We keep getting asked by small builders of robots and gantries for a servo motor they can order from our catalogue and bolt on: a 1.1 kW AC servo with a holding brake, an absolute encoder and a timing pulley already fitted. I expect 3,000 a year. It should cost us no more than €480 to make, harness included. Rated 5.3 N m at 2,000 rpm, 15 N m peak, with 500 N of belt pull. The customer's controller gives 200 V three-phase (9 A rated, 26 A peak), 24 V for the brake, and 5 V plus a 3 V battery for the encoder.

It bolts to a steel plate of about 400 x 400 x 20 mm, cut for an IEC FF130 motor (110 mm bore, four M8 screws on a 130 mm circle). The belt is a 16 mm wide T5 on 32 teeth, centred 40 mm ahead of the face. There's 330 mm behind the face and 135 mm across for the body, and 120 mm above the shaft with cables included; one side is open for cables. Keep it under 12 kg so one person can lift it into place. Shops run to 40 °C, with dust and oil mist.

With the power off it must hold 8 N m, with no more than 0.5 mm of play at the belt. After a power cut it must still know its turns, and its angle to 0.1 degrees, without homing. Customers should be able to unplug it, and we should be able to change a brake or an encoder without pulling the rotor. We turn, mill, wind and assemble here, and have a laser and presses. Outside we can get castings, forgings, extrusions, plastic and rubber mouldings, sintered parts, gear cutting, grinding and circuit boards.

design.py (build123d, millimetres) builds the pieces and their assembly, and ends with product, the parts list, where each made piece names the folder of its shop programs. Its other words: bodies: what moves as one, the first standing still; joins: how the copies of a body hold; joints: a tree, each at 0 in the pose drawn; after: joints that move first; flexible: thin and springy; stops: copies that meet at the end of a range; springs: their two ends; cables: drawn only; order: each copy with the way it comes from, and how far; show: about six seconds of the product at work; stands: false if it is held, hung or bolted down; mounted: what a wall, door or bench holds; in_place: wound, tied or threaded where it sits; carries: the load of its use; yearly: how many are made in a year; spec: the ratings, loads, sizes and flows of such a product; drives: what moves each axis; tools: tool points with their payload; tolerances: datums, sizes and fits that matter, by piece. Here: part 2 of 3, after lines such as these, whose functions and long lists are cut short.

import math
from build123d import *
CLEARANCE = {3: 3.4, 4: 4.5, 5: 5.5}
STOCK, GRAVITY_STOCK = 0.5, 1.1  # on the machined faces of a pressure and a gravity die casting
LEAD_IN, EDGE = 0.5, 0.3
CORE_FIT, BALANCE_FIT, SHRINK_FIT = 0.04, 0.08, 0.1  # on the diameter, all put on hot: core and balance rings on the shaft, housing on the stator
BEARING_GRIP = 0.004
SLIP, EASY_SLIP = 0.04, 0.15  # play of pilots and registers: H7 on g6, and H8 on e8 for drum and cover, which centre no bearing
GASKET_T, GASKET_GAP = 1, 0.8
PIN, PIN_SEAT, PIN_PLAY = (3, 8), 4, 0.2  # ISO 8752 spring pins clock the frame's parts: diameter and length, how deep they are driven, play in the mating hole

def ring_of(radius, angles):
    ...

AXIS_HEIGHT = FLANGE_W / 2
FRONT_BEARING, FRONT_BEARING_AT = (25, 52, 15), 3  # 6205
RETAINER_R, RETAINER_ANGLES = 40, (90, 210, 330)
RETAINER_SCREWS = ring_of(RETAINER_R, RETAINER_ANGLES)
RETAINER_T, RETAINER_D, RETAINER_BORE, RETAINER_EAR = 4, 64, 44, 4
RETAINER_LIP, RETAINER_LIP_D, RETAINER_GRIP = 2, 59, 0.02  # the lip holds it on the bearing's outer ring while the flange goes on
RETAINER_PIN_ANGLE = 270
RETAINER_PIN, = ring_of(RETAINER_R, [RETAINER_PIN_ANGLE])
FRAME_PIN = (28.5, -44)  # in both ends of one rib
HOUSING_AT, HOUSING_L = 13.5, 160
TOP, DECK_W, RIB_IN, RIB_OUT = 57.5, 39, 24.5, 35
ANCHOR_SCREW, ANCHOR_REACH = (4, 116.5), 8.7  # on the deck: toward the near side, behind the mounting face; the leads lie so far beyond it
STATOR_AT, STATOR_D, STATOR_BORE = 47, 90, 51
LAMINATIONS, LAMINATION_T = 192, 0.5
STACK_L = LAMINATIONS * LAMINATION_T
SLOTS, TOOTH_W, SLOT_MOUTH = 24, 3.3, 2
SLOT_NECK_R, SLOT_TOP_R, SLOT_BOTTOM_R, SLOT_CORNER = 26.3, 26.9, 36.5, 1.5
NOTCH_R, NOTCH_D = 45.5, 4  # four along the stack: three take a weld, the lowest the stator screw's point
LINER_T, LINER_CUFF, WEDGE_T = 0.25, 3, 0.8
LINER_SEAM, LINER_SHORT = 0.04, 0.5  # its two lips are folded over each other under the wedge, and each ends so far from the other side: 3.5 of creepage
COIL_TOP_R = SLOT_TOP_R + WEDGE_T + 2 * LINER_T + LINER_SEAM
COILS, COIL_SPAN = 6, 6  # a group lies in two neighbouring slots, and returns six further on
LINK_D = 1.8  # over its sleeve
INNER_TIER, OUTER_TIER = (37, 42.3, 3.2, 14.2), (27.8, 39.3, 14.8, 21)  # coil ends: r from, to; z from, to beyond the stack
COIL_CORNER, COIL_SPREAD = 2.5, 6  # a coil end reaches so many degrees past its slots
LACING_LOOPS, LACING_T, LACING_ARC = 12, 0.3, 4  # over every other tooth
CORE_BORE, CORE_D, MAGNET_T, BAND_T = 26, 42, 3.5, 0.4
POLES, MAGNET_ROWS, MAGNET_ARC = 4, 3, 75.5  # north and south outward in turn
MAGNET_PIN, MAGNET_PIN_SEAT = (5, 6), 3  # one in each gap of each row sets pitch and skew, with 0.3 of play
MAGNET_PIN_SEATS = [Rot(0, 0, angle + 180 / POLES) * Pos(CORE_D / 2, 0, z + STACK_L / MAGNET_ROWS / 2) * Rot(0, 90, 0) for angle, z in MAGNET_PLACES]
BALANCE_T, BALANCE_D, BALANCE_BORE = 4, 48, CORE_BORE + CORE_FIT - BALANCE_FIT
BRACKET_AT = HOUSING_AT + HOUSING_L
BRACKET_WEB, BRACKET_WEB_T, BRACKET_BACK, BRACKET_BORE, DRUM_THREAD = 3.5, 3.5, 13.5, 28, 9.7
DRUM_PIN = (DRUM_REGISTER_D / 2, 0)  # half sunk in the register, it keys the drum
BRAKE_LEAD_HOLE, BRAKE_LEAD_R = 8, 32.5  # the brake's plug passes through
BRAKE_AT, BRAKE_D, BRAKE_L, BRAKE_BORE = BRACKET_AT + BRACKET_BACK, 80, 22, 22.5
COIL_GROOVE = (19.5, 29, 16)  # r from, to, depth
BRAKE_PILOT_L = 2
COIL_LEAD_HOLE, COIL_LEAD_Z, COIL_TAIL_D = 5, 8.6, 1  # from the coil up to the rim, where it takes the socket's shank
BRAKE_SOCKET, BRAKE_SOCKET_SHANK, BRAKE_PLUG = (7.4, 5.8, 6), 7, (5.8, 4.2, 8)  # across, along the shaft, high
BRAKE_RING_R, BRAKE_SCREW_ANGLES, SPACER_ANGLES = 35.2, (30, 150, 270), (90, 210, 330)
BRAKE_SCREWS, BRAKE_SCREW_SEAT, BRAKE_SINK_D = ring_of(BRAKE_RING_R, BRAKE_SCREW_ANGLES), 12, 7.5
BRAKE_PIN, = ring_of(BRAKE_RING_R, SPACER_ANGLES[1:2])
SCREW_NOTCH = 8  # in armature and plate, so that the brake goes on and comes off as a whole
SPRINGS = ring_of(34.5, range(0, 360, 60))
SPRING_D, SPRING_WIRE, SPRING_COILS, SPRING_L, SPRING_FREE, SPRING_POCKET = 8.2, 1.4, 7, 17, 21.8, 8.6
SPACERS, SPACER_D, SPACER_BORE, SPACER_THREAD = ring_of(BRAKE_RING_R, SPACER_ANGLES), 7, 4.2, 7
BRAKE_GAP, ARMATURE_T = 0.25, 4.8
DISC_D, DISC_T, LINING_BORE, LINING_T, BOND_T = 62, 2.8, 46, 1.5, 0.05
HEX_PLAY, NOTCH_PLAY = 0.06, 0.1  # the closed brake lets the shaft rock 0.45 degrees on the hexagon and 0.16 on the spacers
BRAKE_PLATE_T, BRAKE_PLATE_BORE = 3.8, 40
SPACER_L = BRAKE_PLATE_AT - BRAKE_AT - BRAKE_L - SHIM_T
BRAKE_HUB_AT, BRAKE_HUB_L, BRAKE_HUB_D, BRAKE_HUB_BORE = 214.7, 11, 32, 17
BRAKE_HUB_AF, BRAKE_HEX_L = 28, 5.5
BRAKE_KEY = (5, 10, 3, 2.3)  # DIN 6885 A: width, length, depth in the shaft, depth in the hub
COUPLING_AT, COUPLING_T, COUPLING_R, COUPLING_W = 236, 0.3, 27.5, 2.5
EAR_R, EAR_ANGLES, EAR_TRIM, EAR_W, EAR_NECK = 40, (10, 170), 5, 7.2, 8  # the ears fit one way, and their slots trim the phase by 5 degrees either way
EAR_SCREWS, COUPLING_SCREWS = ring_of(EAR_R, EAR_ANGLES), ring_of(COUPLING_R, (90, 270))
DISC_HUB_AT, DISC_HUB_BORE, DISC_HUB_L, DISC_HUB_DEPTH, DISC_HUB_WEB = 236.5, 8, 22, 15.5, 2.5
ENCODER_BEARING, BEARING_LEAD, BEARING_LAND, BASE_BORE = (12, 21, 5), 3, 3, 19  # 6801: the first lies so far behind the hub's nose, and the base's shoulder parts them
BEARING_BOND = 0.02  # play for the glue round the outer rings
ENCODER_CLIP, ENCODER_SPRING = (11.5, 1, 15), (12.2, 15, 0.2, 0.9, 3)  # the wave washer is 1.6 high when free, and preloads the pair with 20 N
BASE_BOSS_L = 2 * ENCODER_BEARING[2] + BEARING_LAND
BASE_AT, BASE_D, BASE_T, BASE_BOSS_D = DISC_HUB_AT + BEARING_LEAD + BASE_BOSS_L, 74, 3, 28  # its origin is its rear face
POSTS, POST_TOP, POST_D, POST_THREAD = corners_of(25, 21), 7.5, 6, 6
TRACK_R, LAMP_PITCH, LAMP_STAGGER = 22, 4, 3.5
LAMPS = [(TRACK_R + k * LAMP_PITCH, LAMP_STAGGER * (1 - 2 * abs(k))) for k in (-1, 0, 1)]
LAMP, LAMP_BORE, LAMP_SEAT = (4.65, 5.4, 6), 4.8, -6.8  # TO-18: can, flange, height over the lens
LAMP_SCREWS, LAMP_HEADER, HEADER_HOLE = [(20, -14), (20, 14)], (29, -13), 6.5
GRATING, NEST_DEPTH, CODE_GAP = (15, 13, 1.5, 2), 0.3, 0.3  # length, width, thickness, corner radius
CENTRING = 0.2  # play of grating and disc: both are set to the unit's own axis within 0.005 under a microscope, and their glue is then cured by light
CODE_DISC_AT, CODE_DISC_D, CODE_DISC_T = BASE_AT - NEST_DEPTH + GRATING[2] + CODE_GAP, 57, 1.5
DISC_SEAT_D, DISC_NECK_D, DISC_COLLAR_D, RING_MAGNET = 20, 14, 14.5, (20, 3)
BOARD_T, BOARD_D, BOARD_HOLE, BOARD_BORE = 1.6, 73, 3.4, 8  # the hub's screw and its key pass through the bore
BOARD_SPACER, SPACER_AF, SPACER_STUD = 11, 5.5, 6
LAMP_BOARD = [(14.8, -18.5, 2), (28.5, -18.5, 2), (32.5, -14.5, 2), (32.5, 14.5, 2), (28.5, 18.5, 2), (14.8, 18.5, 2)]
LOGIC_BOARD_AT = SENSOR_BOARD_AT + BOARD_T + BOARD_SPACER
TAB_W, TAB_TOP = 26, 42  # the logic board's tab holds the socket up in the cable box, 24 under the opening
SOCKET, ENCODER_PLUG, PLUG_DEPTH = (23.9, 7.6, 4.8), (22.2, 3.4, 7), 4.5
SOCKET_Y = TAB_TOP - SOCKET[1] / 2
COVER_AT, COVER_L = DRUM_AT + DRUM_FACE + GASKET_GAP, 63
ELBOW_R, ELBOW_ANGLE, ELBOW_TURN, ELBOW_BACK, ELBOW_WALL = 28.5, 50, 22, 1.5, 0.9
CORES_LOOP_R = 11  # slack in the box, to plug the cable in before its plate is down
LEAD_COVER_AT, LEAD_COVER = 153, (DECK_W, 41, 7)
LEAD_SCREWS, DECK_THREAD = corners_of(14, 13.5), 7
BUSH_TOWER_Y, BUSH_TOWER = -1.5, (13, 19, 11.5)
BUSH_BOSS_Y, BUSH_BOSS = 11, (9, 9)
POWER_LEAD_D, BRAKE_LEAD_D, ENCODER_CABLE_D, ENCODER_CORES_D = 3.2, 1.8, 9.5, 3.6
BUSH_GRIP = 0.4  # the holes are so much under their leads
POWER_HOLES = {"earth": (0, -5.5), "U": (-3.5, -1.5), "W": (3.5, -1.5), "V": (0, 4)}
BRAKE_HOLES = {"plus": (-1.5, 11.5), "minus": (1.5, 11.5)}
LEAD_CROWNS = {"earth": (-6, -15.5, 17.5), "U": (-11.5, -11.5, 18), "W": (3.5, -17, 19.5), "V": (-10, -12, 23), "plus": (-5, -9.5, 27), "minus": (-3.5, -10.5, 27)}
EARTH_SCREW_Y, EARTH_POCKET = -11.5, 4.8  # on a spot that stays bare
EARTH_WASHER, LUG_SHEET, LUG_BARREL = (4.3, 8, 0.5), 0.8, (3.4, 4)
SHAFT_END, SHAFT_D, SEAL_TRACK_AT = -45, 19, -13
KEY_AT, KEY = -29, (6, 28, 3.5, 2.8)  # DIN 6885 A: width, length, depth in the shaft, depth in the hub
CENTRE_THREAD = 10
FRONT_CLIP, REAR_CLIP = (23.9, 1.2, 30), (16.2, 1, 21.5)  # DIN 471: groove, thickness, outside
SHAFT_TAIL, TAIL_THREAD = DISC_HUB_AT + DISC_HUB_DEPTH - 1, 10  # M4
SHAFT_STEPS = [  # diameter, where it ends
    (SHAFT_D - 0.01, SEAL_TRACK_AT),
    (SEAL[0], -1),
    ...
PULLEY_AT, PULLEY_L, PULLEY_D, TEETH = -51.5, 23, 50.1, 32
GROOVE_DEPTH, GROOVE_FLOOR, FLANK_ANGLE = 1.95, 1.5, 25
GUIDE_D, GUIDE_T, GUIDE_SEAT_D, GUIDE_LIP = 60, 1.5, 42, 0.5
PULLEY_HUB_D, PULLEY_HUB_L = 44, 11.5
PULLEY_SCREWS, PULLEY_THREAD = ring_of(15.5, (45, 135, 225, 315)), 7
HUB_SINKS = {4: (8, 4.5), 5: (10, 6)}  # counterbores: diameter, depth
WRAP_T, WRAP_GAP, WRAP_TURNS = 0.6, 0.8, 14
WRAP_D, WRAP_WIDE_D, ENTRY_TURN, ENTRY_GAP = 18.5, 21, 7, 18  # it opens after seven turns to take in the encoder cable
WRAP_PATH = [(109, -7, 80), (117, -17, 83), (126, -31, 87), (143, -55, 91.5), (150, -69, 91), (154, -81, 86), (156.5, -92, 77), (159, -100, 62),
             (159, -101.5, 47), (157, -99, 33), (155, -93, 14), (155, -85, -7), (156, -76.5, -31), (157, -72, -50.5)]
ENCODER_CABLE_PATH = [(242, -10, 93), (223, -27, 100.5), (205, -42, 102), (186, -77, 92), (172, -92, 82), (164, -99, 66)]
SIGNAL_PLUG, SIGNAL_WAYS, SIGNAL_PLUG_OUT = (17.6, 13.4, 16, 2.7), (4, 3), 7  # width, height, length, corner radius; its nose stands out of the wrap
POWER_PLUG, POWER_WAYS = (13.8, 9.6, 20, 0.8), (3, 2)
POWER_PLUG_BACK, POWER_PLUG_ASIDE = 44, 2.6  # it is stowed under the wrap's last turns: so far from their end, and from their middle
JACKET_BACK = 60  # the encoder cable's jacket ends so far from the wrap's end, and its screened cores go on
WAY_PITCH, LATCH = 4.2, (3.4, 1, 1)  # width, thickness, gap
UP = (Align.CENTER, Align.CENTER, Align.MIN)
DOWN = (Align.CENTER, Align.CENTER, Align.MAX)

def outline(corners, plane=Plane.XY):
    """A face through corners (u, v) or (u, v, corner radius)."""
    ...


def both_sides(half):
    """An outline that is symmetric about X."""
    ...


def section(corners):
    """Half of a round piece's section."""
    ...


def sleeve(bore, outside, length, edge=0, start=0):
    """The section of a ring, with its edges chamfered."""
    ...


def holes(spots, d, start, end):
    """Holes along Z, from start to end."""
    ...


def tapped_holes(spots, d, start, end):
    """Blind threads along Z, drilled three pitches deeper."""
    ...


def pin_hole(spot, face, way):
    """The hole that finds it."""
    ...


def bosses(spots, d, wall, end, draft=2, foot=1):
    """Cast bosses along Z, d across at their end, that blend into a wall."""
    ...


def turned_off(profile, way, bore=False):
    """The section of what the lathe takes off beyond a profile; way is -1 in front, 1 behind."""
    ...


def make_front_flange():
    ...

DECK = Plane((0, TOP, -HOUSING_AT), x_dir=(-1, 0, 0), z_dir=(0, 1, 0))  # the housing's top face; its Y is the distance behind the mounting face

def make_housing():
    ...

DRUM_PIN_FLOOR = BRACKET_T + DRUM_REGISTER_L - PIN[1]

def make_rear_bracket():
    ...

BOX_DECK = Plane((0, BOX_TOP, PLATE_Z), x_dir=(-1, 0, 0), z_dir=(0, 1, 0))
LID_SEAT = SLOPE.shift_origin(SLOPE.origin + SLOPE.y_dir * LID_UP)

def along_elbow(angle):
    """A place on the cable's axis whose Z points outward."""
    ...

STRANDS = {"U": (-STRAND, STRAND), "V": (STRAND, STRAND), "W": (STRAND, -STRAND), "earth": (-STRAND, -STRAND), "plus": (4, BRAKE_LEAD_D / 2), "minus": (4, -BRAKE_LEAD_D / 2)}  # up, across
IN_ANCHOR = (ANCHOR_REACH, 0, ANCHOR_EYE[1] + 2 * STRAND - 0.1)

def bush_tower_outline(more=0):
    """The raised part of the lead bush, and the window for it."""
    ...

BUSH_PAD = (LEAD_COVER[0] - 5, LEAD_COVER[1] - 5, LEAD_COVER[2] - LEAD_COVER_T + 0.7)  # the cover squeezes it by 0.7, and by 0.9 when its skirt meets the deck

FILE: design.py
def make_lead_bush():
    with BuildPart() as bush:
        with BuildSketch():
            RectangleRounded(*BUSH_PAD[:2], 2)
            with GridLocations(BUSH_PAD[0], 0, 2, 1):  # room for the rubber to give
                RectangleRounded(10, 17, 4, mode=Mode.SUBTRACT)
        extrude(amount=BUSH_PAD[2])
        extrude(bush_tower_outline(), BUSH_BOSS[1])
        with BuildSketch(Plane.XY.offset(BUSH_BOSS[1])):
            with Locations((0, BUSH_TOWER_Y)):
                RectangleRounded(*BUSH_TOWER[:2], 3)
        extrude(amount=BUSH_TOWER[2] - BUSH_BOSS[1], taper=10)
        with BuildSketch():  # room for the earth screw
            SlotCenterPoint((0, (EARTH_SCREW_Y + POWER_HOLES["earth"][1]) / 2), (0, EARTH_SCREW_Y), LUG_BARREL[0] + 0.8)
            with Locations((0, EARTH_SCREW_Y)):
                Circle(EARTH_WASHER[1] / 2 + 0.3)
        extrude(amount=EARTH_POCKET, mode=Mode.SUBTRACT)
        holes(LEAD_SCREWS, CLEARANCE[3], 0, BUSH_PAD[2])
        holes(POWER_HOLES.values(), POWER_LEAD_D - BUSH_GRIP, 0, BUSH_TOWER[2])
        holes(BRAKE_HOLES.values(), BRAKE_LEAD_D - BUSH_GRIP, 0, BUSH_TOWER[2])
    return bush.part


def strip_between(rails):
    """The solid between four curves."""
    sides = [Face.make_surface_from_curves(a, b) for a, b in zip(rails, rails[1:] + rails[:1])]
    ends = [Face.make_surface_from_curves(Line(rails[0] @ at, rails[1] @ at).edge(), Line(rails[3] @ at, rails[2] @ at).edge()) for at in (0, 1)]
    return Solid(Shell(sides + ends)).fix()


WRAP_LINE = Edge.make_spline([Vector(p) for p in WRAP_PATH])
WRAP_PITCH = (WRAP_LINE.length + WRAP_GAP) / (WRAP_TURNS + 1)


def past_entry(turn):
    """0 before the encoder cable's entry, 1 after it."""
    return (1 - math.cos(math.pi * min(max(turn - ENTRY_TURN + 0.4, 0), 1.2) / 1.2)) / 2


def make_spiral_wrap():
    """A flat strip wound left-handed round the leads, cut square at its mouth."""
    def rail(trailing, inside):
        points = []
        for turn in turns:
            parted = math.cos(math.pi * min(abs(turn + trailing - ENTRY_TURN), 0.5)) * ENTRY_GAP / 2
            along = max(WRAP_PITCH * turn + (WRAP_PITCH - WRAP_GAP - parted if trailing else parted), 0)
            way = WRAP_LINE % min(along / WRAP_LINE.length, 1)
            frame = Plane(WRAP_LINE @ min(along / WRAP_LINE.length, 1), x_dir=Vector(1, 0, 0) - way * way.X, z_dir=way)
            radius = (WRAP_D + (WRAP_WIDE_D - WRAP_D) * past_entry(turn + 0.5)) / 2 - inside * WRAP_T
            points.append(frame.from_local_coords((*ring_of(radius, [-360 * turn])[0], 0)))
        return Edge.make_spline(points, parameters=turns)

    turns = [k / 16 for k in range(-13, WRAP_TURNS * 16 + 1)]
    return strip_between([rail(0, 0), rail(1, 0), rail(1, 1), rail(0, 1)])


# ---------------------------------------------------------------- pulley

GUIDE_END = GUIDE_LIP + GUIDE_T


def pulley_section(lip):
    """A ring punch stakes a lip out over each guide flange, and leaves a groove beside it."""
    seat = GUIDE_SEAT_D / 2
    rim = [(seat - 2.5 * lip, 0), (seat - 1.5 * lip, GUIDE_LIP), (seat - 0.5 * lip, 0), (seat + lip, 0), (seat + lip, GUIDE_LIP), (seat, GUIDE_LIP)] if lip else [(seat, 0)]
    half = [(SHAFT_D / 2, LEAD_IN), (SHAFT_D / 2 + LEAD_IN, 0), *rim, (seat, GUIDE_END), (PULLEY_D / 2, GUIDE_END)]
    return half + [(r, PULLEY_L - z) for r, z in reversed(half)]


def keyway(bore, key, length):
    """A hub's keyway, toward -Y."""
    Box(key[0], bore / 2 + key[3], length, align=(Align.CENTER, Align.MAX, Align.MIN), mode=Mode.SUBTRACT)


def make_pulley(lip=0.6):
    flank = (GROOVE_DEPTH + 1) * math.tan(math.radians(FLANK_ANGLE))
    floor, rim = PULLEY_D / 2 - GROOVE_DEPTH, PULLEY_D / 2 + 1
    with BuildPart() as pulley:
        revolve(section(pulley_section(lip)), Axis.Z)
        with BuildSketch():
            with PolarLocations(0, TEETH):
                Polygon((floor, -GROOVE_FLOOR / 2), (rim, -GROOVE_FLOOR / 2 - flank), (rim, GROOVE_FLOOR / 2 + flank), (floor, GROOVE_FLOOR / 2), align=None)
        extrude(amount=PULLEY_L, mode=Mode.SUBTRACT)
        keyway(SHAFT_D, KEY, PULLEY_L)
        tapped_holes(PULLEY_SCREWS, 4, 0, PULLEY_THREAD)
    return pulley.part


def make_pulley_flange():
    with BuildPart() as flange:
        revolve(section(sleeve(GUIDE_SEAT_D + 0.2, GUIDE_D, GUIDE_T)), Axis.Z)
    return flange.part


HUB_NOSE = SHAFT_END - PULLEY_AT  # the pilot that bears on the shaft's end
PULLEY_HUB = [(0, 0), (PULLEY_HUB_D / 2 - 0.6, 0), (PULLEY_HUB_D / 2, 0.6), (PULLEY_HUB_D / 2, PULLEY_HUB_L), ((SHAFT_D - SLIP) / 2, PULLEY_HUB_L),
              ((SHAFT_D - SLIP) / 2, PULLEY_HUB_L + HUB_NOSE - LEAD_IN), ((SHAFT_D - SLIP) / 2 - LEAD_IN, PULLEY_HUB_L + HUB_NOSE), (0, PULLEY_HUB_L + HUB_NOSE)]


def make_pulley_hub():
    with BuildPart() as hub:
        revolve(section(PULLEY_HUB), Axis.Z)
        for size, spots in ((5, [(0, 0)]), (4, PULLEY_SCREWS)):
            holes(spots, CLEARANCE[size], 0, PULLEY_HUB_L + HUB_NOSE)
            holes(spots, HUB_SINKS[size][0], 0, HUB_SINKS[size][1])
    return hub.part


# ---------------------------------------------------------------- rotor

GROOVE_PLAY = 0.1
CLIP_GROOVES = [(FRONT_CLIP[0], FRONT_BEARING_AT - FRONT_CLIP[1] - GROOVE_PLAY, FRONT_BEARING_AT),
                (REAR_CLIP[0], BRAKE_HUB_AT + BRAKE_HUB_L, BRAKE_HUB_AT + BRAKE_HUB_L + REAR_CLIP[1] + GROOVE_PLAY)]  # diameter, from, to
KEY_SEATS = [(KEY, KEY_AT, SHAFT_D), (BRAKE_KEY, BRAKE_HUB_AT + BRAKE_HUB_L / 2, BRAKE_HUB_BORE)]


def shaft_profile():
    """Front to rear, with a lead-in where each seat begins; a low step is all lead-in."""
    radii = [0, *(d / 2 for d, _ in SHAFT_STEPS), 0]
    corners = []
    for k, z in enumerate([SHAFT_END, *(end for _, end in SHAFT_STEPS)]):
        low, high = sorted(radii[k:k + 2])
        way = 1 if radii[k] < radii[k + 1] else -1
        lead = high - low if high - low < 0.6 else min(LEAD_IN, (high - low) / 4)
        corners += [(low, z), *([(high - lead, z)] if lead < high - low else []), (high, z + way * lead)][::way]
    return corners


def make_shaft():
    """Its origin lies in the mounting face."""
    with BuildPart() as shaft:
        revolve(section(shaft_profile()), Axis.Z)
        for d, start, end in CLIP_GROOVES:
            revolve(section(sleeve(d, d + 4, end - start, start=start)), Axis.Z, mode=Mode.SUBTRACT)
        for (width, length, depth, _), middle, d in KEY_SEATS:
            with BuildSketch(Plane.XZ.offset(d / 2 - depth)):
                with Locations((0, middle)):
                    SlotOverall(length, width, rotation=90)
            extrude(amount=depth, mode=Mode.SUBTRACT)
        tapped_holes([(0, 0)], 4, SHAFT_TAIL, SHAFT_TAIL - TAIL_THREAD)
        tapped_holes([(0, 0)], 5, SHAFT_END, SHAFT_END + CENTRE_THREAD)
    return shaft.part


def make_rotor_core():
    """Solid, since the magnets lie on its surface."""
    with BuildPart() as core:
        revolve(section(sleeve(CORE_BORE, CORE_D, STACK_L, LEAD_IN)), Axis.Z)
        with Locations(MAGNET_PIN_SEATS):
            holes([(0, 0)], MAGNET_PIN[0], 0, -MAGNET_PIN_SEAT)
    return core.part


def make_balance_ring():
    with BuildPart() as ring:
        revolve(section(sleeve(BALANCE_BORE, BALANCE_D, BALANCE_T, LEAD_IN)), Axis.Z)
    return ring.part


def make_magnet():
    with BuildPart() as magnet:
        revolve(section(sleeve(CORE_D + 0.04, CORE_D + 2 * MAGNET_T, STACK_L / MAGNET_ROWS)).rotate(Axis.Z, -MAGNET_ARC / 2), Axis.Z, MAGNET_ARC)
    return magnet.part


def ring(bore, outside, length, edge=0):
    with BuildPart() as part:
        revolve(section(sleeve(bore, outside, length, edge)), Axis.Z)
    return part.part


def make_magnet_band():
    return ring(CORE_D + 2 * MAGNET_T, CORE_D + 2 * (MAGNET_T + BAND_T), STACK_L)


def retainer_outline():
    with BuildSketch() as plate:
        Circle(RETAINER_D / 2)
        for angle in (*RETAINER_ANGLES, RETAINER_PIN_ANGLE):
            with Locations(Rot(0, 0, angle)):
                with Locations((RETAINER_R + RETAINER_EAR - 10, 0)):
                    RectangleRounded(20, 13, 5)
        fillet([v for v in plate.vertices() if abs(math.hypot(v.X, v.Y) - RETAINER_D / 2) < 1e-4 and abs(v.Y) > 1], 3)
        Circle(RETAINER_BORE / 2, mode=Mode.SUBTRACT)
    return plate.sketch


RETAINER_LIP_R = (FRONT_BEARING[1] - RETAINER_GRIP) / 2
RETAINER_LIP_BORE = [(RETAINER_LIP_R + EDGE, -RETAINER_LIP), (RETAINER_LIP_R, EDGE - RETAINER_LIP), (RETAINER_LIP_R, 0)]


def make_bearing_retainer():
    with BuildPart() as retainer:
        extrude(retainer_outline(), RETAINER_T)
        revolve(section([*RETAINER_LIP_BORE, (RETAINER_LIP_D / 2, 0), (RETAINER_LIP_D / 2, -RETAINER_LIP)]), Axis.Z)
        holes(RETAINER_SCREWS, 4, 0, RETAINER_T)
        holes([RETAINER_PIN], PIN[0], 0, RETAINER_T)
    return retainer.part


# ---------------------------------------------------------------- stator

SLOT_PITCH = 360 / SLOTS


def slot_side(r, less=0):
    """Half the width of a slot between parallel teeth."""
    half = math.radians(SLOT_PITCH / 2)
    return r * math.tan(half) - (TOOTH_W / 2 + less) / math.cos(half)


def slot_room(top, less):
    bottom = SLOT_BOTTOM_R - less
    return outline(both_sides([(top, -slot_side(top, less)), (bottom, -slot_side(bottom, less), SLOT_CORNER - less)]))


SLOT = both_sides([(STATOR_BORE / 2 - 1, -SLOT_MOUTH / 2), (SLOT_NECK_R, -SLOT_MOUTH / 2), (SLOT_TOP_R, -slot_side(SLOT_TOP_R)), (SLOT_BOTTOM_R, -slot_side(SLOT_BOTTOM_R), SLOT_CORNER)])
SLOT_ANGLES = [SLOT_PITCH * (k + 0.5) for k in range(SLOTS)]
NOTCHES = ring_of(NOTCH_R, range(0, 360, 90))


def make_stator_lamination():
    with BuildPart() as lamination:
        with BuildSketch():
            Circle((STATOR_D + SHRINK_FIT) / 2)
            Circle(STATOR_BORE / 2, mode=Mode.SUBTRACT)
            with PolarLocations(0, SLOTS, SLOT_ANGLES[0]):
                add(outline(SLOT), mode=Mode.SUBTRACT)
            with Locations(NOTCHES):
                Circle(NOTCH_D / 2, mode=Mode.SUBTRACT)
        extrude(amount=LAMINATION_T)
    return lamination.part


def make_slot_liner():
    """Its lips are folded in once the coil lies in the slot."""
    top = SLOT_TOP_R + WEDGE_T
    seam, side = top + LINER_T, slot_side(top) - LINER_SHORT
    with BuildPart() as liner:
        with BuildSketch(Plane.XY.offset(-LINER_CUFF)):
            add(slot_room(top, 0))
            add(slot_room(COIL_TOP_R, LINER_T), mode=Mode.SUBTRACT)
            Polygon((top, -side - LINER_SEAM), (seam + LINER_SEAM, -side - LINER_SEAM), (seam + LINER_SEAM, side), (COIL_TOP_R, side),
                    (COIL_TOP_R, side + LINER_SEAM), (seam, side + LINER_SEAM), (seam, -side), (top, -side), align=None, mode=Mode.SUBTRACT)
        extrude(amount=STACK_L + 2 * LINER_CUFF)
    return liner.part


def make_slot_wedge():
    back = SLOT_TOP_R + WEDGE_T
    with BuildPart() as wedge:
        with BuildSketch(Plane.XY.offset(-LINER_CUFF)):
            Polygon(*both_sides([(SLOT_NECK_R, -SLOT_MOUTH / 2), (SLOT_TOP_R, -slot_side(SLOT_TOP_R)), (back, -slot_side(back))]), align=None)
        extrude(amount=STACK_L + 2 * LINER_CUFF)
    return wedge.part


COIL_SIDES = [way * SLOT_PITCH * (COIL_SPAN + step) / 2 for way in (-1, 1) for step in (-1, 1)]
COIL_REACH, COIL_WINDOW = max(COIL_SIDES) + COIL_SPREAD, max(COIL_SIDES) - SLOT_PITCH - COIL_SPREAD  # its neighbours' sides pass within the window


def sector(r0, r1, z0, z1, start, end, corner=()):
    """A rectangle turned about Z between two angles."""
    revolve(section([(r, z, *corner) for r, z in ((r0, z0), (r1, z0), (r1, z1), (r0, z1))]).rotate(Axis.Z, start), Axis.Z, end - start)


def make_coil_group():
    """Two concentric coils of 17 turns, as one bundle. Behind the stack its end is laid back over the yoke; in front it passes over its neighbours' ends."""
    behind = STACK_L + INNER_TIER[2], STACK_L + INNER_TIER[3]
    with BuildPart() as coil:
        with BuildSketch(Plane.XY.offset(-OUTER_TIER[2] - 3)):
            with Locations([Rot(0, 0, a) for a in COIL_SIDES]):
                add(slot_room(COIL_TOP_R, LINER_T))
        extrude(amount=OUTER_TIER[2] + 3 + STACK_L + INNER_TIER[2] + 3)
        sector(*OUTER_TIER[:2], -OUTER_TIER[3], -OUTER_TIER[2], -COIL_REACH, COIL_REACH, [COIL_CORNER])
        sector(*INNER_TIER[:2], *behind, -COIL_REACH, COIL_REACH, [COIL_CORNER])
        for start, end in ((-COIL_REACH, -COIL_WINDOW), (COIL_WINDOW, COIL_REACH)):
            sector(OUTER_TIER[0], INNER_TIER[1], *behind, start, end, [COIL_CORNER])
    return coil.part


def make_phase_paper():
    """Cut and folded over a group's laid-back end. It parts this from the two groups that cross it and from the next one, and its fin parts those two."""
    inner, wall, outer = OUTER_TIER[0], INNER_TIER[0] - LINER_T, OUTER_TIER[1] + 0.4
    low, top = STACK_L + INNER_TIER[2], STACK_L + INNER_TIER[3]
    fold, window, end = math.degrees(LINER_T / inner), COIL_WINDOW - 1.5, 360 / COILS
    with BuildPart() as paper:
        sector(wall, outer, top, top + LINER_T, -window, window)
        sector(wall, INNER_TIER[0], low, top, -window, window)
        for way in (-1, 1):
            sector(inner, outer, top, top + LINER_T, *sorted((way * window, way * (end - fold))))
            sector(inner, INNER_TIER[0], low, top, *sorted((way * window, way * (window + fold))))
        sector(inner, INNER_TIER[1], low, top + LINER_T, end - fold, end)
        sector(inner, wall, low, top + LINER_T, -fold / 2, fold / 2)
        sector(inner, outer, top + LINER_T, STACK_L + OUTER_TIER[3], -fold / 2, fold / 2)
    return paper.part


def make_lacing():
    """One cord, hitched round the coil ends, their papers and the sleeved links at one end of the stack."""
    top = OUTER_TIER[3] + LINK_D

    def turn(more):
        return section([(OUTER_TIER[0] - more, INNER_TIER[2] - more, COIL_CORNER + more), (INNER_TIER[1] + more, INNER_TIER[2] - more, COIL_CORNER + more),
                        (INNER_TIER[1] + more, top + more, 5.5 + more), (OUTER_TIER[0] - more, top + more, 3 + more)])

    hitch = revolve((turn(LACING_T) - turn(0)).rotate(Axis.Z, SLOT_PITCH - LACING_ARC / 2), Axis.Z, LACING_ARC)
    with BuildPart() as lacing:
        revolve(section(sleeve(64, 68, LACING_T, start=top)), Axis.Z)
        with PolarLocations(0, LACING_LOOPS):
            add(hitch)
    return lacing.part


def make_earth_lug():
    """A ring terminal whose barrel stands up."""
    barrel = (0, POWER_HOLES["earth"][1] - EARTH_SCREW_Y)
    with BuildPart() as lug:
        with BuildSketch():
            Circle(EARTH_WASHER[1] / 2)
            SlotCenterPoint((0, barrel[1] / 2), barrel, LUG_BARREL[0] + 0.2)
        extrude(amount=LUG_SHEET)
        holes([(0, 0)], EARTH_WASHER[0], 0, LUG_SHEET)
        with Locations(barrel):
            Cylinder(LUG_BARREL[0] / 2, LUG_BARREL[1], align=UP)
        holes([barrel], 2, LUG_SHEET, LUG_BARREL[1])
    return lug.part


# ---------------------------------------------------------------- brake

BRAKE_PILOT = [((BRACKET_BORE - SLIP) / 2 - EDGE, -BRAKE_PILOT_L), ((BRACKET_BORE - SLIP) / 2, EDGE - BRAKE_PILOT_L), ((BRACKET_BORE - SLIP) / 2, 0)]
BRAKE_RIM = Plane((0, BRAKE_D / 2, COIL_LEAD_Z), x_dir=(-1, 0, 0), z_dir=(0, 1, 0))


def make_brake_body():
    with BuildPart() as body:
        revolve(section([(BRAKE_BORE / 2, LEAD_IN - BRAKE_PILOT_L), (BRAKE_BORE / 2 + LEAD_IN, -BRAKE_PILOT_L), *BRAKE_PILOT, *sleeve(BRAKE_BORE, BRAKE_D, BRAKE_L, LEAD_IN)[2:]]), Axis.Z)
        revolve(section(sleeve(2 * COIL_GROOVE[0], 2 * COIL_GROOVE[1], COIL_GROOVE[2], start=BRAKE_L - COIL_GROOVE[2])), Axis.Z, mode=Mode.SUBTRACT)
        with Locations(BRAKE_RIM):
            holes([(0, 0)], COIL_LEAD_HOLE, 0, COIL_GROOVE[1] - BRAKE_D / 2 - 1)
        pin_hole(BRAKE_PIN, 0, 1)
        holes(SPRINGS, SPRING_POCKET, BRAKE_L + BRAKE_GAP - SPRING_L, BRAKE_L)
        holes(BRAKE_SCREWS, CLEARANCE[4], 0, BRAKE_L)
        holes(BRAKE_SCREWS, BRAKE_SINK_D, BRAKE_SCREW_SEAT, BRAKE_L)
        tapped_holes(SPACERS, 4, BRAKE_L, BRAKE_L - SPACER_THREAD)
    return body.part


def make_brake_coil():
    return ring(2 * COIL_GROOVE[0] + 0.2, 2 * COIL_GROOVE[1] - 0.2, COIL_GROOVE[2] - 1, 1)


def make_brake_spring():
    return ring(SPRING_D - 2 * SPRING_WIRE, SPRING_D, SPRING_L)


def rim_notches(angles, width, depth, deeper=0):
    with BuildSketch() as notches:
        with PolarLocations(BRAKE_RING_R + 5 - deeper, len(angles), angles[0]):
            SlotCenterToCenter(10, width)
    extrude(notches.sketch, depth, mode=Mode.SUBTRACT)


NOTCH_ROOM = 0.3  # only the notches' flanks bear


def make_brake_armature(notch=SPACER_D + NOTCH_PLAY):
    """It covers both poles of the body, and rides on the spacers."""
    with BuildPart() as armature:
        add(ring(BRAKE_BORE, BRAKE_D, ARMATURE_T))
        rim_notches(SPACER_ANGLES, notch, ARMATURE_T, NOTCH_ROOM)
        rim_notches(BRAKE_SCREW_ANGLES, SCREW_NOTCH, ARMATURE_T)
    return armature.part


def make_brake_disc(across=BRAKE_HUB_AF + HEX_PLAY):
    with BuildPart() as disc:
        with BuildSketch():
            Circle(DISC_D / 2)
            RegularPolygon(across / 2, 6, major_radius=False, rotation=30, mode=Mode.SUBTRACT)
        extrude(amount=DISC_T)
    return disc.part


def make_brake_lining():
    return ring(LINING_BORE, DISC_D, LINING_T)

def make_brake_plate():
    with BuildPart() as plate:
        add(ring(BRAKE_PLATE_BORE, BRAKE_D, BRAKE_PLATE_T))
        holes(SPACERS, CLEARANCE[4], 0, BRAKE_PLATE_T)
        rim_notches(BRAKE_SCREW_ANGLES, SCREW_NOTCH, BRAKE_PLATE_T)
    return plate.part


def make_brake_spacer():
    with BuildPart() as spacer:
        Cylinder(SPACER_D / 2, SPACER_L, align=UP)
        chamfer(spacer.edges().filter_by(GeomType.CIRCLE), EDGE)
        holes([(0, 0)], SPACER_BORE, 0, SPACER_L)
    return spacer.part


def make_brake_hub():
    """A milled hexagon in front, and a round collar to hold it by."""
    with BuildPart() as hub:
        revolve(section(sleeve(BRAKE_HUB_BORE, BRAKE_HUB_D, BRAKE_HUB_L, LEAD_IN)), Axis.Z)
        with BuildSketch():
            Circle(BRAKE_HUB_D)
            RegularPolygon(BRAKE_HUB_AF / 2, 6, major_radius=False, rotation=30, mode=Mode.SUBTRACT)
        extrude(amount=BRAKE_HEX_L, mode=Mode.SUBTRACT)
        keyway(BRAKE_HUB_BORE, BRAKE_KEY, BRAKE_HUB_L)
    return hub.part


def make_brake_socket():
    """Its shank is potted in the brake's rim together with the coil."""
    with BuildPart() as socket:
        Box(*BRAKE_SOCKET, align=UP)
        Cylinder(COIL_LEAD_HOLE / 2 - 0.02, BRAKE_SOCKET_SHANK, align=DOWN)
        with Locations((0, 0, BRAKE_SOCKET[2] - PLUG_DEPTH)):
            add(make_keyed_plug(*BRAKE_PLUG), mode=Mode.SUBTRACT)
    return socket.part


# ---------------------------------------------------------------- encoder

BASE_SEAT_R = (ENCODER_BEARING[1] + BEARING_BOND) / 2
BASE_REAR_BORE = [(BASE_SEAT_R + EDGE, 0), (BASE_SEAT_R, -EDGE), (BASE_SEAT_R, -ENCODER_BEARING[2]), (BASE_BORE / 2 - 0.5, -ENCODER_BEARING[2])]
BASE_FRONT_BORE = [(r, -BASE_BOSS_L - z) for r, z in BASE_REAR_BORE]
COUPLING_SEAT, COUPLING_THREAD = COUPLING_AT + COUPLING_T - BASE_AT, 6.5
NEST = (GRATING[0] + CENTRING, GRATING[1] + CENTRING, GRATING[3] + CENTRING / 2)


def base_casting():
    """Parted at the plate's front face."""
    land = ENCODER_BEARING[2] - STOCK
    with BuildPart() as casting:
        revolve(section([(BASE_BORE / 2 - 0.8, -land), (BASE_SEAT_R - 0.7, -land, 0.6), (BASE_SEAT_R - 0.3, 0), (BASE_D / 2 - 0.2, 0, 0.8), (BASE_D / 2, -BASE_T), (BASE_BOSS_D / 2, -BASE_T, 1),
                         (BASE_BOSS_D / 2 - 0.4, -BASE_BOSS_L), (BASE_SEAT_R - 0.3, -BASE_BOSS_L), (BASE_SEAT_R - 0.7, land - BASE_BOSS_L, 0.6), (BASE_BORE / 2 - 0.5, land - BASE_BOSS_L)]), Axis.Z)
        bosses(POSTS, POST_D, 0, POST_TOP + STOCK, foot=0.8)
        bosses(LAMP_SCREWS, 6.4, -BASE_T, LAMP_SEAT, draft=5)
        bosses(COUPLING_SCREWS, 6.4, -BASE_T, COUPLING_SEAT)
    return casting.part


def make_encoder_base():
    """It carries the bearings, the lamps in bores that shade them from each other, and the grating in a nest."""
    with BuildPart() as base:
        add(base_casting())
        revolve(turned_off(BASE_REAR_BORE, 1, bore=True), Axis.Z, mode=Mode.SUBTRACT)
        revolve(turned_off(BASE_FRONT_BORE, -1, bore=True), Axis.Z, mode=Mode.SUBTRACT)
        split(bisect_by=Plane.XY.offset(POST_TOP), keep=Keep.BOTTOM)
        holes([(0, 0)], BASE_BORE, -BASE_BOSS_L, 0)
        with BuildSketch():
            with Locations((TRACK_R, 0)):
                RectangleRounded(*NEST)
        extrude(amount=-NEST_DEPTH, mode=Mode.SUBTRACT)
        holes(LAMPS, LAMP_BORE, -BASE_T, 0)
        holes([LAMP_HEADER], HEADER_HOLE, -BASE_T, 0)
        tapped_holes(POSTS, 3, POST_TOP, POST_TOP - POST_THREAD)
        tapped_holes(COUPLING_SCREWS, 3, COUPLING_SEAT, COUPLING_SEAT + COUPLING_THREAD)
        holes(LAMP_SCREWS, 3, LAMP_SEAT, 0)
    return base.part


def make_encoder_coupling():
    """A flat ring: stiff against turning, soft along the shaft."""
    with BuildPart() as leaf:
        with BuildSketch() as flat:
            Circle(COUPLING_R + COUPLING_W / 2)
            for angle in EAR_ANGLES:
                Rectangle(EAR_R, EAR_NECK, angle, align=(Align.MIN, Align.CENTER))
                SlotArc(CenterArc((0, 0), EAR_R, angle - EAR_TRIM, 2 * EAR_TRIM, mode=Mode.PRIVATE), EAR_W)
            Circle(COUPLING_R - COUPLING_W / 2, mode=Mode.SUBTRACT)
            with Locations(COUPLING_SCREWS):
                Circle(EAR_W / 2)
            rims = (COUPLING_R - COUPLING_W / 2, COUPLING_R + COUPLING_W / 2)
            fillet([v for v in flat.vertices() if any(abs(math.hypot(v.X, v.Y) - r) < 1e-4 for r in rims) and abs(v.Y) > 0.1], 2)
            for angle in EAR_ANGLES:
                SlotArc(CenterArc((0, 0), EAR_R, angle - EAR_TRIM, 2 * EAR_TRIM, mode=Mode.PRIVATE), CLEARANCE[3], mode=Mode.SUBTRACT)
        extrude(amount=COUPLING_T)
        holes(COUPLING_SCREWS, CLEARANCE[3], 0, COUPLING_T)
    return leaf.part


HUB_COLLAR, DISC_SEAT = BASE_AT - DISC_HUB_AT, CODE_DISC_AT - DISC_HUB_AT
HUB_SEATS = [(ENCODER_BEARING[0] - 0.006, 0, HUB_COLLAR - ENCODER_BEARING[2]), (ENCODER_BEARING[0] + BEARING_GRIP, HUB_COLLAR - ENCODER_BEARING[2], HUB_COLLAR)]  # diameter, from, to: the front ring slides
HUB_CLIP_END = BEARING_LEAD - ENCODER_SPRING[3]
HUB_GROOVE = (ENCODER_CLIP[0], HUB_CLIP_END - ENCODER_CLIP[1], HUB_CLIP_END + GROOVE_PLAY)
HUB_FLANGE = [(DISC_COLLAR_D / 2, HUB_COLLAR), (DISC_COLLAR_D / 2, HUB_COLLAR + 0.4), (DISC_SEAT_D / 2, HUB_COLLAR + 0.4)]
HUB_NECK = [(DISC_SEAT_D / 2, DISC_SEAT), ((DISC_NECK_D - SLIP) / 2, DISC_SEAT), ((DISC_NECK_D - SLIP) / 2, DISC_HUB_L - EDGE), ((DISC_NECK_D - SLIP) / 2 - EDGE, DISC_HUB_L)]
HUB_BORE = [(DISC_HUB_BORE / 2 + EDGE, 0), (DISC_HUB_BORE / 2, EDGE), (DISC_HUB_BORE / 2, DISC_HUB_DEPTH)]
HUB_SCREW_SEAT = DISC_HUB_DEPTH + DISC_HUB_WEB


def make_disc_hub():
    """The encoder's hollow spindle. One screw draws it against the shaft's shoulder, at any angle."""
    (slide, _, step), (grip, _, _) = HUB_SEATS
    with BuildPart() as hub:
        revolve(section([(0, DISC_HUB_DEPTH), *reversed(HUB_BORE), (slide / 2 - EDGE, 0), (slide / 2, EDGE), (slide / 2, step - 1), (grip / 2, step), (grip / 2, HUB_COLLAR),
                         *HUB_FLANGE, *HUB_NECK, (0, DISC_HUB_L)]), Axis.Z)
        revolve(section(sleeve(HUB_GROOVE[0], HUB_GROOVE[0] + 4, HUB_GROOVE[2] - HUB_GROOVE[1], start=HUB_GROOVE[1])), Axis.Z, mode=Mode.SUBTRACT)
        holes([(0, 0)], CLEARANCE[4], DISC_HUB_DEPTH, DISC_HUB_L)
        holes([(0, 0)], HUB_SINKS[4][0], HUB_SCREW_SEAT, DISC_HUB_L)
    return hub.part


def make_code_disc():
    """Its tracks face the grating."""
    return ring(DISC_NECK_D + CENTRING, CODE_DISC_D, CODE_DISC_T)


def make_grating():
    with BuildPart() as grating:
        with BuildSketch():
            RectangleRounded(*GRATING[:2], GRATING[3])
        extrude(amount=GRATING[2])
    return grating.part


def make_lamp():
    """An infrared diode in a can whose lens gives a parallel beam, 4.3 across."""
    can, flange, height = LAMP
    with BuildPart() as lamp:
        revolve(section([(0, 0), (flange / 2, 0), (flange / 2, 0.4), (can / 2, 0.4), (can / 2, height - 1.3), (can / 2 - 0.2, height - 1.3), (can / 2 - 0.6, height, 1.5), (0, height)]), Axis.Z)
    return lamp.part


def make_ring_magnet():
    return ring(DISC_NECK_D, *RING_MAGNET)


def block(width, length, height):
    with BuildPart() as part:
        Box(width, length, height, align=UP)
    return part.part


def make_lamp_board():
    with BuildPart() as board:
        extrude(outline(LAMP_BOARD), BOARD_T)
        holes(LAMP_SCREWS, BOARD_HOLE, 0, BOARD_T)
    return board.part


def make_sensor_board():
    with BuildPart() as board:
        Cylinder(BOARD_D / 2, BOARD_T, align=UP)
        holes(POSTS, BOARD_HOLE, 0, BOARD_T)
        holes([(0, 0)], BOARD_BORE, 0, BOARD_T)
    return board.part


def make_logic_board():
    with BuildPart() as board:
        with BuildSketch() as shape:
            Circle(BOARD_D / 2)
            Rectangle(TAB_W, TAB_TOP, align=(Align.CENTER, Align.MIN))
            fillet([v for v in shape.vertices() if v.Y > 1], 1)
        extrude(amount=BOARD_T)
        holes(POSTS, BOARD_HOLE, 0, BOARD_T)
        holes([(0, 0)], BOARD_BORE, 0, BOARD_T)
    return board.part


ENCODER_PLUG_SEAT = Pos(0, SOCKET[1] / 2 - PLUG_DEPTH, SOCKET[2] / 2) * Rot(-90, 0, 0)


def make_encoder_socket():
    with BuildPart() as socket:
        Box(*SOCKET, align=UP)
        with Locations(ENCODER_PLUG_SEAT):
            add(make_keyed_plug(*ENCODER_PLUG), mode=Mode.SUBTRACT)
    return socket.part


# ---------------------------------------------------------------- standard parts

SOCKET_HEADS = {3: (5.5, 3, 2.5), 4: (7, 4, 3), 5: (8.5, 5, 4)}  # ISO 4762: diameter, height, key
PAN_HEADS = {3: (5.6, 2.4), 4: (8, 3.1), 5: (9.5, 3.7)}  # ISO 7045


def shank(d, length):
    return [(d / 2, 0), (d / 2, 0.12 * d - length), (0.38 * d, -length), (0, -length)]


def make_socket_screw(d, length):
    head, height, key = SOCKET_HEADS[d]
    with BuildPart() as screw:
        revolve(section([(0, height), (head / 2 - d / 12, height), (head / 2, 0.9 * height), (head / 2, 0), *shank(d, length)]), Axis.Z)
        with BuildSketch(Plane.XY.offset(height)):
            RegularPolygon(key / 2, 6, major_radius=False)
        extrude(amount=-0.55 * height, mode=Mode.SUBTRACT)
    return screw.part


def make_pan_screw(d, length):
    head, height = PAN_HEADS[d]
    with BuildPart() as screw:
        revolve(section([(0, height), (head / 2, height, 0.55 * height), (head / 2, 0), *shank(d, length)]), Axis.Z)
        with Locations((0, 0, height)):
            for turn in (0, 90):
                Box(0.9 * d, 0.2 * d, 0.55 * height, rotation=(0, 0, turn), align=DOWN, mode=Mode.SUBTRACT)
    return screw.part


def make_set_screw(d, length, point_d, point_l):
    with BuildPart() as screw:
        revolve(section([(0, 0), (d / 2, 0), (d / 2, point_l + (d - point_d) / 2 - length), (point_d / 2, point_l - length), (point_d / 2, -length), (0, -length)]), Axis.Z)
        with BuildSketch():
            RegularPolygon(d / 4, 6, major_radius=False)
        extrude(amount=-d / 2, mode=Mode.SUBTRACT)
    return screw.part


def make_spring_pin(d, length):
    """As it sits in its hole."""
    with BuildPart() as pin:
        revolve(section(sleeve(0.6 * d, d, length, 0.07 * d)), Axis.Z)
        Box(d, 0.08 * d, length, align=(Align.MAX, Align.CENTER, Align.MIN), mode=Mode.SUBTRACT)
    return pin.part


def make_hexagon(across, height, bore, depth):
    with BuildPart() as hexagon:
        with BuildSketch():
            RegularPolygon(across / 2, 6, major_radius=False)
        extrude(amount=height)
        holes([(0, 0)], bore, height, height - depth)
    return hexagon.part


def make_board_spacer():
    with BuildPart() as spacer:
        add(make_hexagon(SPACER_AF, BOARD_SPACER, 3, SPACER_STUD))
        revolve(section([(0, 0), *shank(3, SPACER_STUD)]), Axis.Z)
    return spacer.part


def ball_track(bore, outside, width, play=0):
    with BuildPart() as track:
        with Locations((0, 0, width / 2)):
            Torus((bore + outside) / 4, 0.28 * (outside - bore) / 2 + play)
    return track.part


def make_inner_ring(bore, outside, width):
    with BuildPart() as inner:
        add(ring(bore, bore + 0.32 * (outside - bore), width, 0.3))
        add(ball_track(bore, outside, width, 0.02), mode=Mode.SUBTRACT)
    return inner.part


def make_outer_ring(bore, outside, width):
    """With its balls and shields."""
    a, b, face = bore / 2 + 0.16 * (outside - bore) + 0.3, outside / 2, 0.13 * (outside - bore)
    with BuildPart() as outer:
        revolve(section([(a, 0.3), (b - face, 0.3), (b - face, 0), (b - 0.3, 0), (b, 0.3), (b, width - 0.3), (b - 0.3, width), (b - face, width), (b - face, width - 0.3), (a, width - 0.3)]), Axis.Z)
        add(ball_track(bore, outside, width))
    return outer.part


def make_lip_seal(bore, outside, width):
    """Its back at z = 0, its lip toward +Z."""
    a, b = bore / 2, outside / 2
    with BuildPart() as seal:
        revolve(section([(a + 0.3, 0), (b - 0.4, 0), (b, 0.4), (b, width), (b - 1.3, width), (b - 1.3, 1.5), (a + 2, 1.5), (a + 2, width - 1), (a + 0.8, width - 1), (a - 0.15, width - 2), (a + 0.8, 1.5)]), Axis.Z)
    return seal.part


def make_circlip(groove, thickness, outside):
    eyes = [(way * 2.2, groove / 2 + 2) for way in (-1, 1)]
    with BuildPart() as clip:
        with BuildSketch():
            with Locations((0, -0.5)):
                Circle(outside / 2 - 0.5)
            with Locations(eyes):
                Circle(1.9)
            Circle(groove / 2, mode=Mode.SUBTRACT)
            Rectangle(1, outside, align=(Align.CENTER, Align.MIN), mode=Mode.SUBTRACT)
        extrude(amount=thickness)
        holes(eyes, 1.7, 0, thickness)
    return clip.part


def make_key(width, length, *_):
    with BuildPart() as key:
        with BuildSketch():
            SlotOverall(length, width, rotation=90)
        extrude(amount=width)
    return key.part


def make_wave_spring(bore, outside, strip, height, count):
    angles = range(5, 356, 7)

    def rail(d, lift):
        waves = [lift - strip / 5 + (height - 0.6 * strip) * (1 + math.sin(math.radians(count * a))) / 2 for a in angles]
        return Edge.make_spline([Vector(x, y, z) for (x, y), z in zip(ring_of(d / 2, angles), waves)], parameters=list(angles))

    return strip_between([rail(bore, 0), rail(outside, 0), rail(outside, strip), rail(bore, strip)])


def make_keyed_plug(width, height, length):
    """A small friction-lock plug, its nose at z = 0; a rib lets it in one way."""
    with BuildPart() as plug:
        Box(width, height, length, align=UP)
        with Locations((width / 4, height / 2)):
            Box(1, 0.6, length, align=UP)
    return plug.part


def make_latching_plug(sizes, ways):
    """Each contact lies in a cavity of its own; the nose points to +Z, and the latch keys it."""
    width, height, length, corner = sizes
    root, arm = height / 2 + LATCH[2], LATCH[1]
    with BuildPart() as plug:
        with BuildSketch():
            RectangleRounded(width, height, corner)
        extrude(amount=length)
        with GridLocations(WAY_PITCH, WAY_PITCH, *ways):
            holes([(0, 0)], 2.6, length / 2, length)
        latch = [(height / 2, 2), (root + arm, 2), (root + arm, length - 1), (root + arm - 0.3, length - 1), (root - 0.6, length - 3), (root, length - 3), (root, 4.5), (height / 2, 4.5)]
        extrude(outline(latch, Plane.YZ), LATCH[0] / 2, both=True)
    return plug.part


# ---------------------------------------------------------------- places

LIFT = Pos(0, 0, AXIS_HEIGHT)
MOTOR = Plane((0, 0, AXIS_HEIGHT), x_dir=(0, 1, 0), z_dir=(1, 0, 0)).location
FORWARD = Rot(0, 180, 0)  # turns a piece so that its Z points to the front
FRONT, REAR, ABOVE, BELOW = (-1, 0, 0), (1, 0, 0), (0, 0, 1), (0, 0, -1)


def at(z, x=0, y=0, turn=0):
    """A place z behind the mounting face."""
    return MOTOR * Pos(x, y, z) * Rot(0, 0, turn)


def underneath(z, r):
    """A place under the shaft whose Z points down."""
    return at(z, 0, -r) * Rot(90, 0, 0)


ON_DECK = at(HOUSING_AT) * DECK.location
ON_LEAD_COVER = ON_DECK * Pos(0, LEAD_COVER_AT)
ON_BOX = at(COVER_AT) * BOX_DECK.location
ON_SLOPE = at(COVER_AT) * LID_SEAT.location
GASKET_SEAT, OVER_GASKET = Pos(0, 0, (GASKET_GAP - GASKET_T) / 2), Pos(0, 0, GASKET_GAP)
GROMMET = ON_BOX * OVER_GASKET * Rot(0, 0, ELBOW_TURN)
COIL_ANGLES = [30 + 60 * k for k in range(COILS)]  # U, V, W, U, V, W
COIL_PLACES = [at(STATOR_AT + STACK_L, turn=a) * Rot(180, 0, 0) if k % 2 else at(STATOR_AT, turn=a) for k, a in enumerate(COIL_ANGLES)]
LOOM = LIFT * WRAP_LINE
ON_ANCHOR = ON_DECK * Pos(ANCHOR_SCREW) * Rot(0, 0, 180)
ON_BRAKE_RIM = at(BRAKE_AT) * BRAKE_RIM.location
IN_BRAKE_SOCKET = ON_BRAKE_RIM * Pos(0, 0, BRAKE_SOCKET[2] - PLUG_DEPTH)
ON_LOGIC_TAB = at(LOGIC_BOARD_AT + BOARD_T, 0, SOCKET_Y)
ENCODER_BEARINGS_AT = (BASE_AT - BASE_BOSS_L, BASE_AT - ENCODER_BEARING[2])
RETAINER_AT = FRONT_BEARING_AT + FRONT_BEARING[2]
CLOCKING_PINS = [at(HOUSING_AT + PIN_SEAT - PIN[1], *FRAME_PIN), at(BRACKET_AT - PIN_SEAT, *FRAME_PIN), at(RETAINER_AT + RETAINER_T - PIN[1], *RETAINER_PIN),
                 at(BRAKE_AT - PIN_SEAT, *BRAKE_PIN), at(BRACKET_AT + DRUM_PIN_FLOOR, *DRUM_PIN, turn=90)]


def in_wrap_end(back, rearward=0):
    """A place so far from the wrap's end: its Z points to that end, and its Y to the front."""
    k = 1 - back / LOOM.length
    return Plane(LOOM @ k + Vector(rearward, 0, 0), x_dir=(LOOM % k).cross(Vector(1, 0, 0)), z_dir=LOOM % k).location


SIGNAL_PLUG_IN = SIGNAL_PLUG[2] - SIGNAL_PLUG_OUT
AT_SIGNAL_PLUG = in_wrap_end(SIGNAL_PLUG_IN / 2) * Pos(0, 0, -SIGNAL_PLUG_IN / 2)
AT_POWER_PLUG = in_wrap_end(POWER_PLUG_BACK - POWER_PLUG[2] / 2, -POWER_PLUG_ASIDE) * Pos(0, 0, -POWER_PLUG[2] / 2)


# ---------------------------------------------------------------- wiring

def cable(d, finish, stations):
    """stations: (point, direction)."""
    return {"d": d, "finish": finish, "through": [["frame", [round(v, 2) for v in Vector(p)], [round(v, 3) for v in Vector(way).normalized()]] for p, way in stations]}


def station(place):
    """Along a place's Z."""
    return place.position, Plane(place).z_dir


def stations_of(curve, step=12):
    count = math.ceil(curve.length / step)
    return [(curve @ (k / count), curve % (k / count)) for k in range(count + 1)]


def beside(stations, u, v):
    """A strand that keeps its place in a bundle."""
    across, strand = Vector(0, 0, 1), []
    for point, way in stations:
        across = (across - way * across.dot(way)).normalized()
        strand.append((point + across * u + way.cross(across) * v, way))
    return strand


def in_motor(z, r, angle):
    (x, y), = ring_of(r, [angle])
    return at(z, x, y).position


def in_wrap(side, first=0):
    """From the cable's entry on, the wrap carries the leads in front (side -1) and the encoder cable behind (1), up to the jacket's end."""
    def point(k):
        share = 1.15 * past_entry(k * LOOM.length / WRAP_PITCH) if side < 0 else 1
        return LOOM @ k + Vector(side * share * ENCODER_CABLE_D / 2, 0, 0)

    steps = [(1 - JACKET_BACK / LOOM.length) * k / WRAP_TURNS for k in range(first, WRAP_TURNS + 1)]
    return [(point(k), (point(k + 0.01) - point(k)).normalized()) for k in steps]


def lead_bundle():
    """Through the anchor tie, round a loop, and through the wrap to the power plug."""
    start, mouth = (ON_ANCHOR * Pos(IN_ANCHOR)).position, LOOM @ 0
    reach = 0.55 * (mouth - start).length
    loop = Bezier(start, start + Vector(FRONT) * reach, mouth - LOOM % 0 * reach, mouth)
    return [*stations_of(loop, 8)[:-1], *in_wrap(-1), station(AT_POWER_PLUG)]


def lead(name, inside):
    """Up through its hole in the bush, in an arch toward the far side, and down into the bundle."""
    d, hole, top = (POWER_LEAD_D, POWER_HOLES[name], BUSH_TOWER[2]) if name in POWER_HOLES else (BRAKE_LEAD_D, BRAKE_HOLES[name], BUSH_BOSS[1])
    rise = [((ON_LEAD_COVER * Pos(*hole, z)).position, (0, 0, 1)) for z in (EARTH_POCKET, top - 2)]
    crown = (ON_LEAD_COVER * Pos(LEAD_CROWNS[name])).position
    return cable(d, "light grey plastic", [*inside, *rise, (crown, (-1, 0.5, -0.4)), *beside(lead_bundle(), *STRANDS[name])])


def phase_lead(name, r, behind=0):
    x, y = POWER_HOLES[name]
    return lead(name, [((ON_LEAD_COVER * Pos(x, y + behind, r - TOP)).position, (0, 0, 1))])


def brake_lead(name):
    """From the side of the brake's plug, down in front of the brake, through the grommet, and up to the lead window."""
    (x, y), bend = BRAKE_HOLES[name], 3 * BRAKE_LEAD_D
    face, top = BRAKE_AT + COIL_LEAD_Z - BRAKE_PLUG[1] / 2, BRAKE_D / 2 + BRAKE_SOCKET[2] + BRAKE_LEAD_D
    drop = BRAKE_AT - BRAKE_LEAD_D / 2 - 0.2
    way = [(face, top, FRONT), (drop + bend, top, FRONT), (drop, top - bend, BELOW), (drop, BRAKE_LEAD_R + bend, BELOW), (drop - bend, BRAKE_LEAD_R, FRONT), (BRACKET_AT + BRACKET_WEB, BRAKE_LEAD_R, FRONT)]
    return lead(name, [*((at(z, -0.65 * x, r).position, heading) for z, r, heading in way), (at(LEAD_COVER_AT + y, -x, STATOR_D / 2).position, ABOVE)])


def coil_tail(side):
    """One of the brake coil's two sleeved ends, up to its contact in the socket."""
    ends = (COIL_GROOVE[1] - 0.1 - BRAKE_D / 2, -BRAKE_SOCKET_SHANK)
    return cable(COIL_TAIL_D, "#d8c98f plastic", [station(ON_BRAKE_RIM * Pos(side * COIL_TAIL_D, 0, z)) for z in ends])


LINK_WAY = [(34, 21.9), (37, 21.9), (39.6, 20.9), (40.4, 18), (40.6, 15.4)]  # r, z beyond the stack


def coil_link(start, end, rear=False):
    """A sleeved wire along the coil ends, between two angles: from a group whose end stands high there, down to one that lies back."""
    way = Spline([in_motor(STATOR_AT + STACK_L + z if rear else STATOR_AT - z, r, start + (end - start) * k / (len(LINK_WAY) - 1)) for k, (r, z) in enumerate(LINK_WAY)])
    return cable(LINK_D, "#d8c98f plastic", stations_of(way, 20))


def slack_loop(low, high):
    """Up from low, round three quarters of a level turn, and up to high."""
    r, up = CORES_LOOP_R, Vector(0, 0, 1)
    middle, climb = low + Vector(-r * math.sqrt(2), 0, r), high - low - up * 2 * r

    def point(k):
        return middle + Vector(*ring_of(r, [45 + 270 * k])[0], 0) + climb * (1 - math.cos(math.pi * k)) / 2

    return [(low, up), *((point(k / 6), point(k / 6 + 0.001) - point(k / 6)) for k in range(7)), (high, up)]


def encoder_cables():
    """The cores in the cable box, the jacket from the elbow's stem into the wrap, and the screened cores past the power plug."""
    plug = (ON_LOGIC_TAB * ENCODER_PLUG_SEAT * Pos(0, 0, ENCODER_PLUG[2])).position
    elbow = [station(GROMMET * along_elbow(ELBOW_ANGLE * k / 2)) for k in range(3)]
    loom = in_wrap(1, ENTRY_TURN + 4)
    points = [elbow[-1][0], *(Vector(p) + LIFT.position for p in ENCODER_CABLE_PATH), loom[0][0]]
    free = [(b, (b - a) * ((c - b).length / (b - a).length) + (c - b) * ((b - a).length / (c - b).length)) for a, b, c in zip(points, points[1:], points[2:])]
    past_plug = [station(in_wrap_end(back, ENCODER_CABLE_D / 2)) for back in (JACKET_BACK, POWER_PLUG_BACK, POWER_PLUG_BACK - POWER_PLUG[2])]
    return [cable(ENCODER_CORES_D, "grey plastic", slack_loop(plug, elbow[0][0])),
            cable(ENCODER_CABLE_D, "black rubber", [*elbow, *free, *loom]),
            cable(ENCODER_CORES_D, "grey plastic", [*past_plug, station(AT_SIGNAL_PLUG * Pos(0, -WAY_PITCH / 2))])]


def coil_in(slot_angle):
    """The coil group that lies in a slot."""
    return next(k for k, a in enumerate(COIL_ANGLES) if abs(abs((slot_angle - a + 180) % 360 - 180) - SLOT_PITCH * COIL_SPAN / 2) < SLOT_PITCH)


def names(piece, count):
    return [f"{piece}-{k + 1}" for k in range(count)]


def put(copies, way, travel):
    return {"put": copies if isinstance(copies, list) else [copies], "from": list(way), "travel": travel}


if __name__ == "__main__":
    lamination, liner, wedge, coil, magnet = make_stator_lamination(), make_slot_liner(), make_slot_wedge(), make_coil_group(), make_magnet()
    balance_ring, spring, lining, spacer, guide = make_balance_ring(), make_brake_spring(), make_brake_lining(), make_brake_spacer(), make_pulley_flange()
    paper, lacing, magnet_pin = make_phase_paper(), make_lacing(), make_spring_pin(*MAGNET_PIN)
    assembly = Compound(children=[
        at(HOUSING_AT) * make_housing(),  # Housing-1
        at(0) * make_front_flange(),  # Front flange-1
        at(BRACKET_AT) * make_rear_bracket(),  # Rear bracket-1
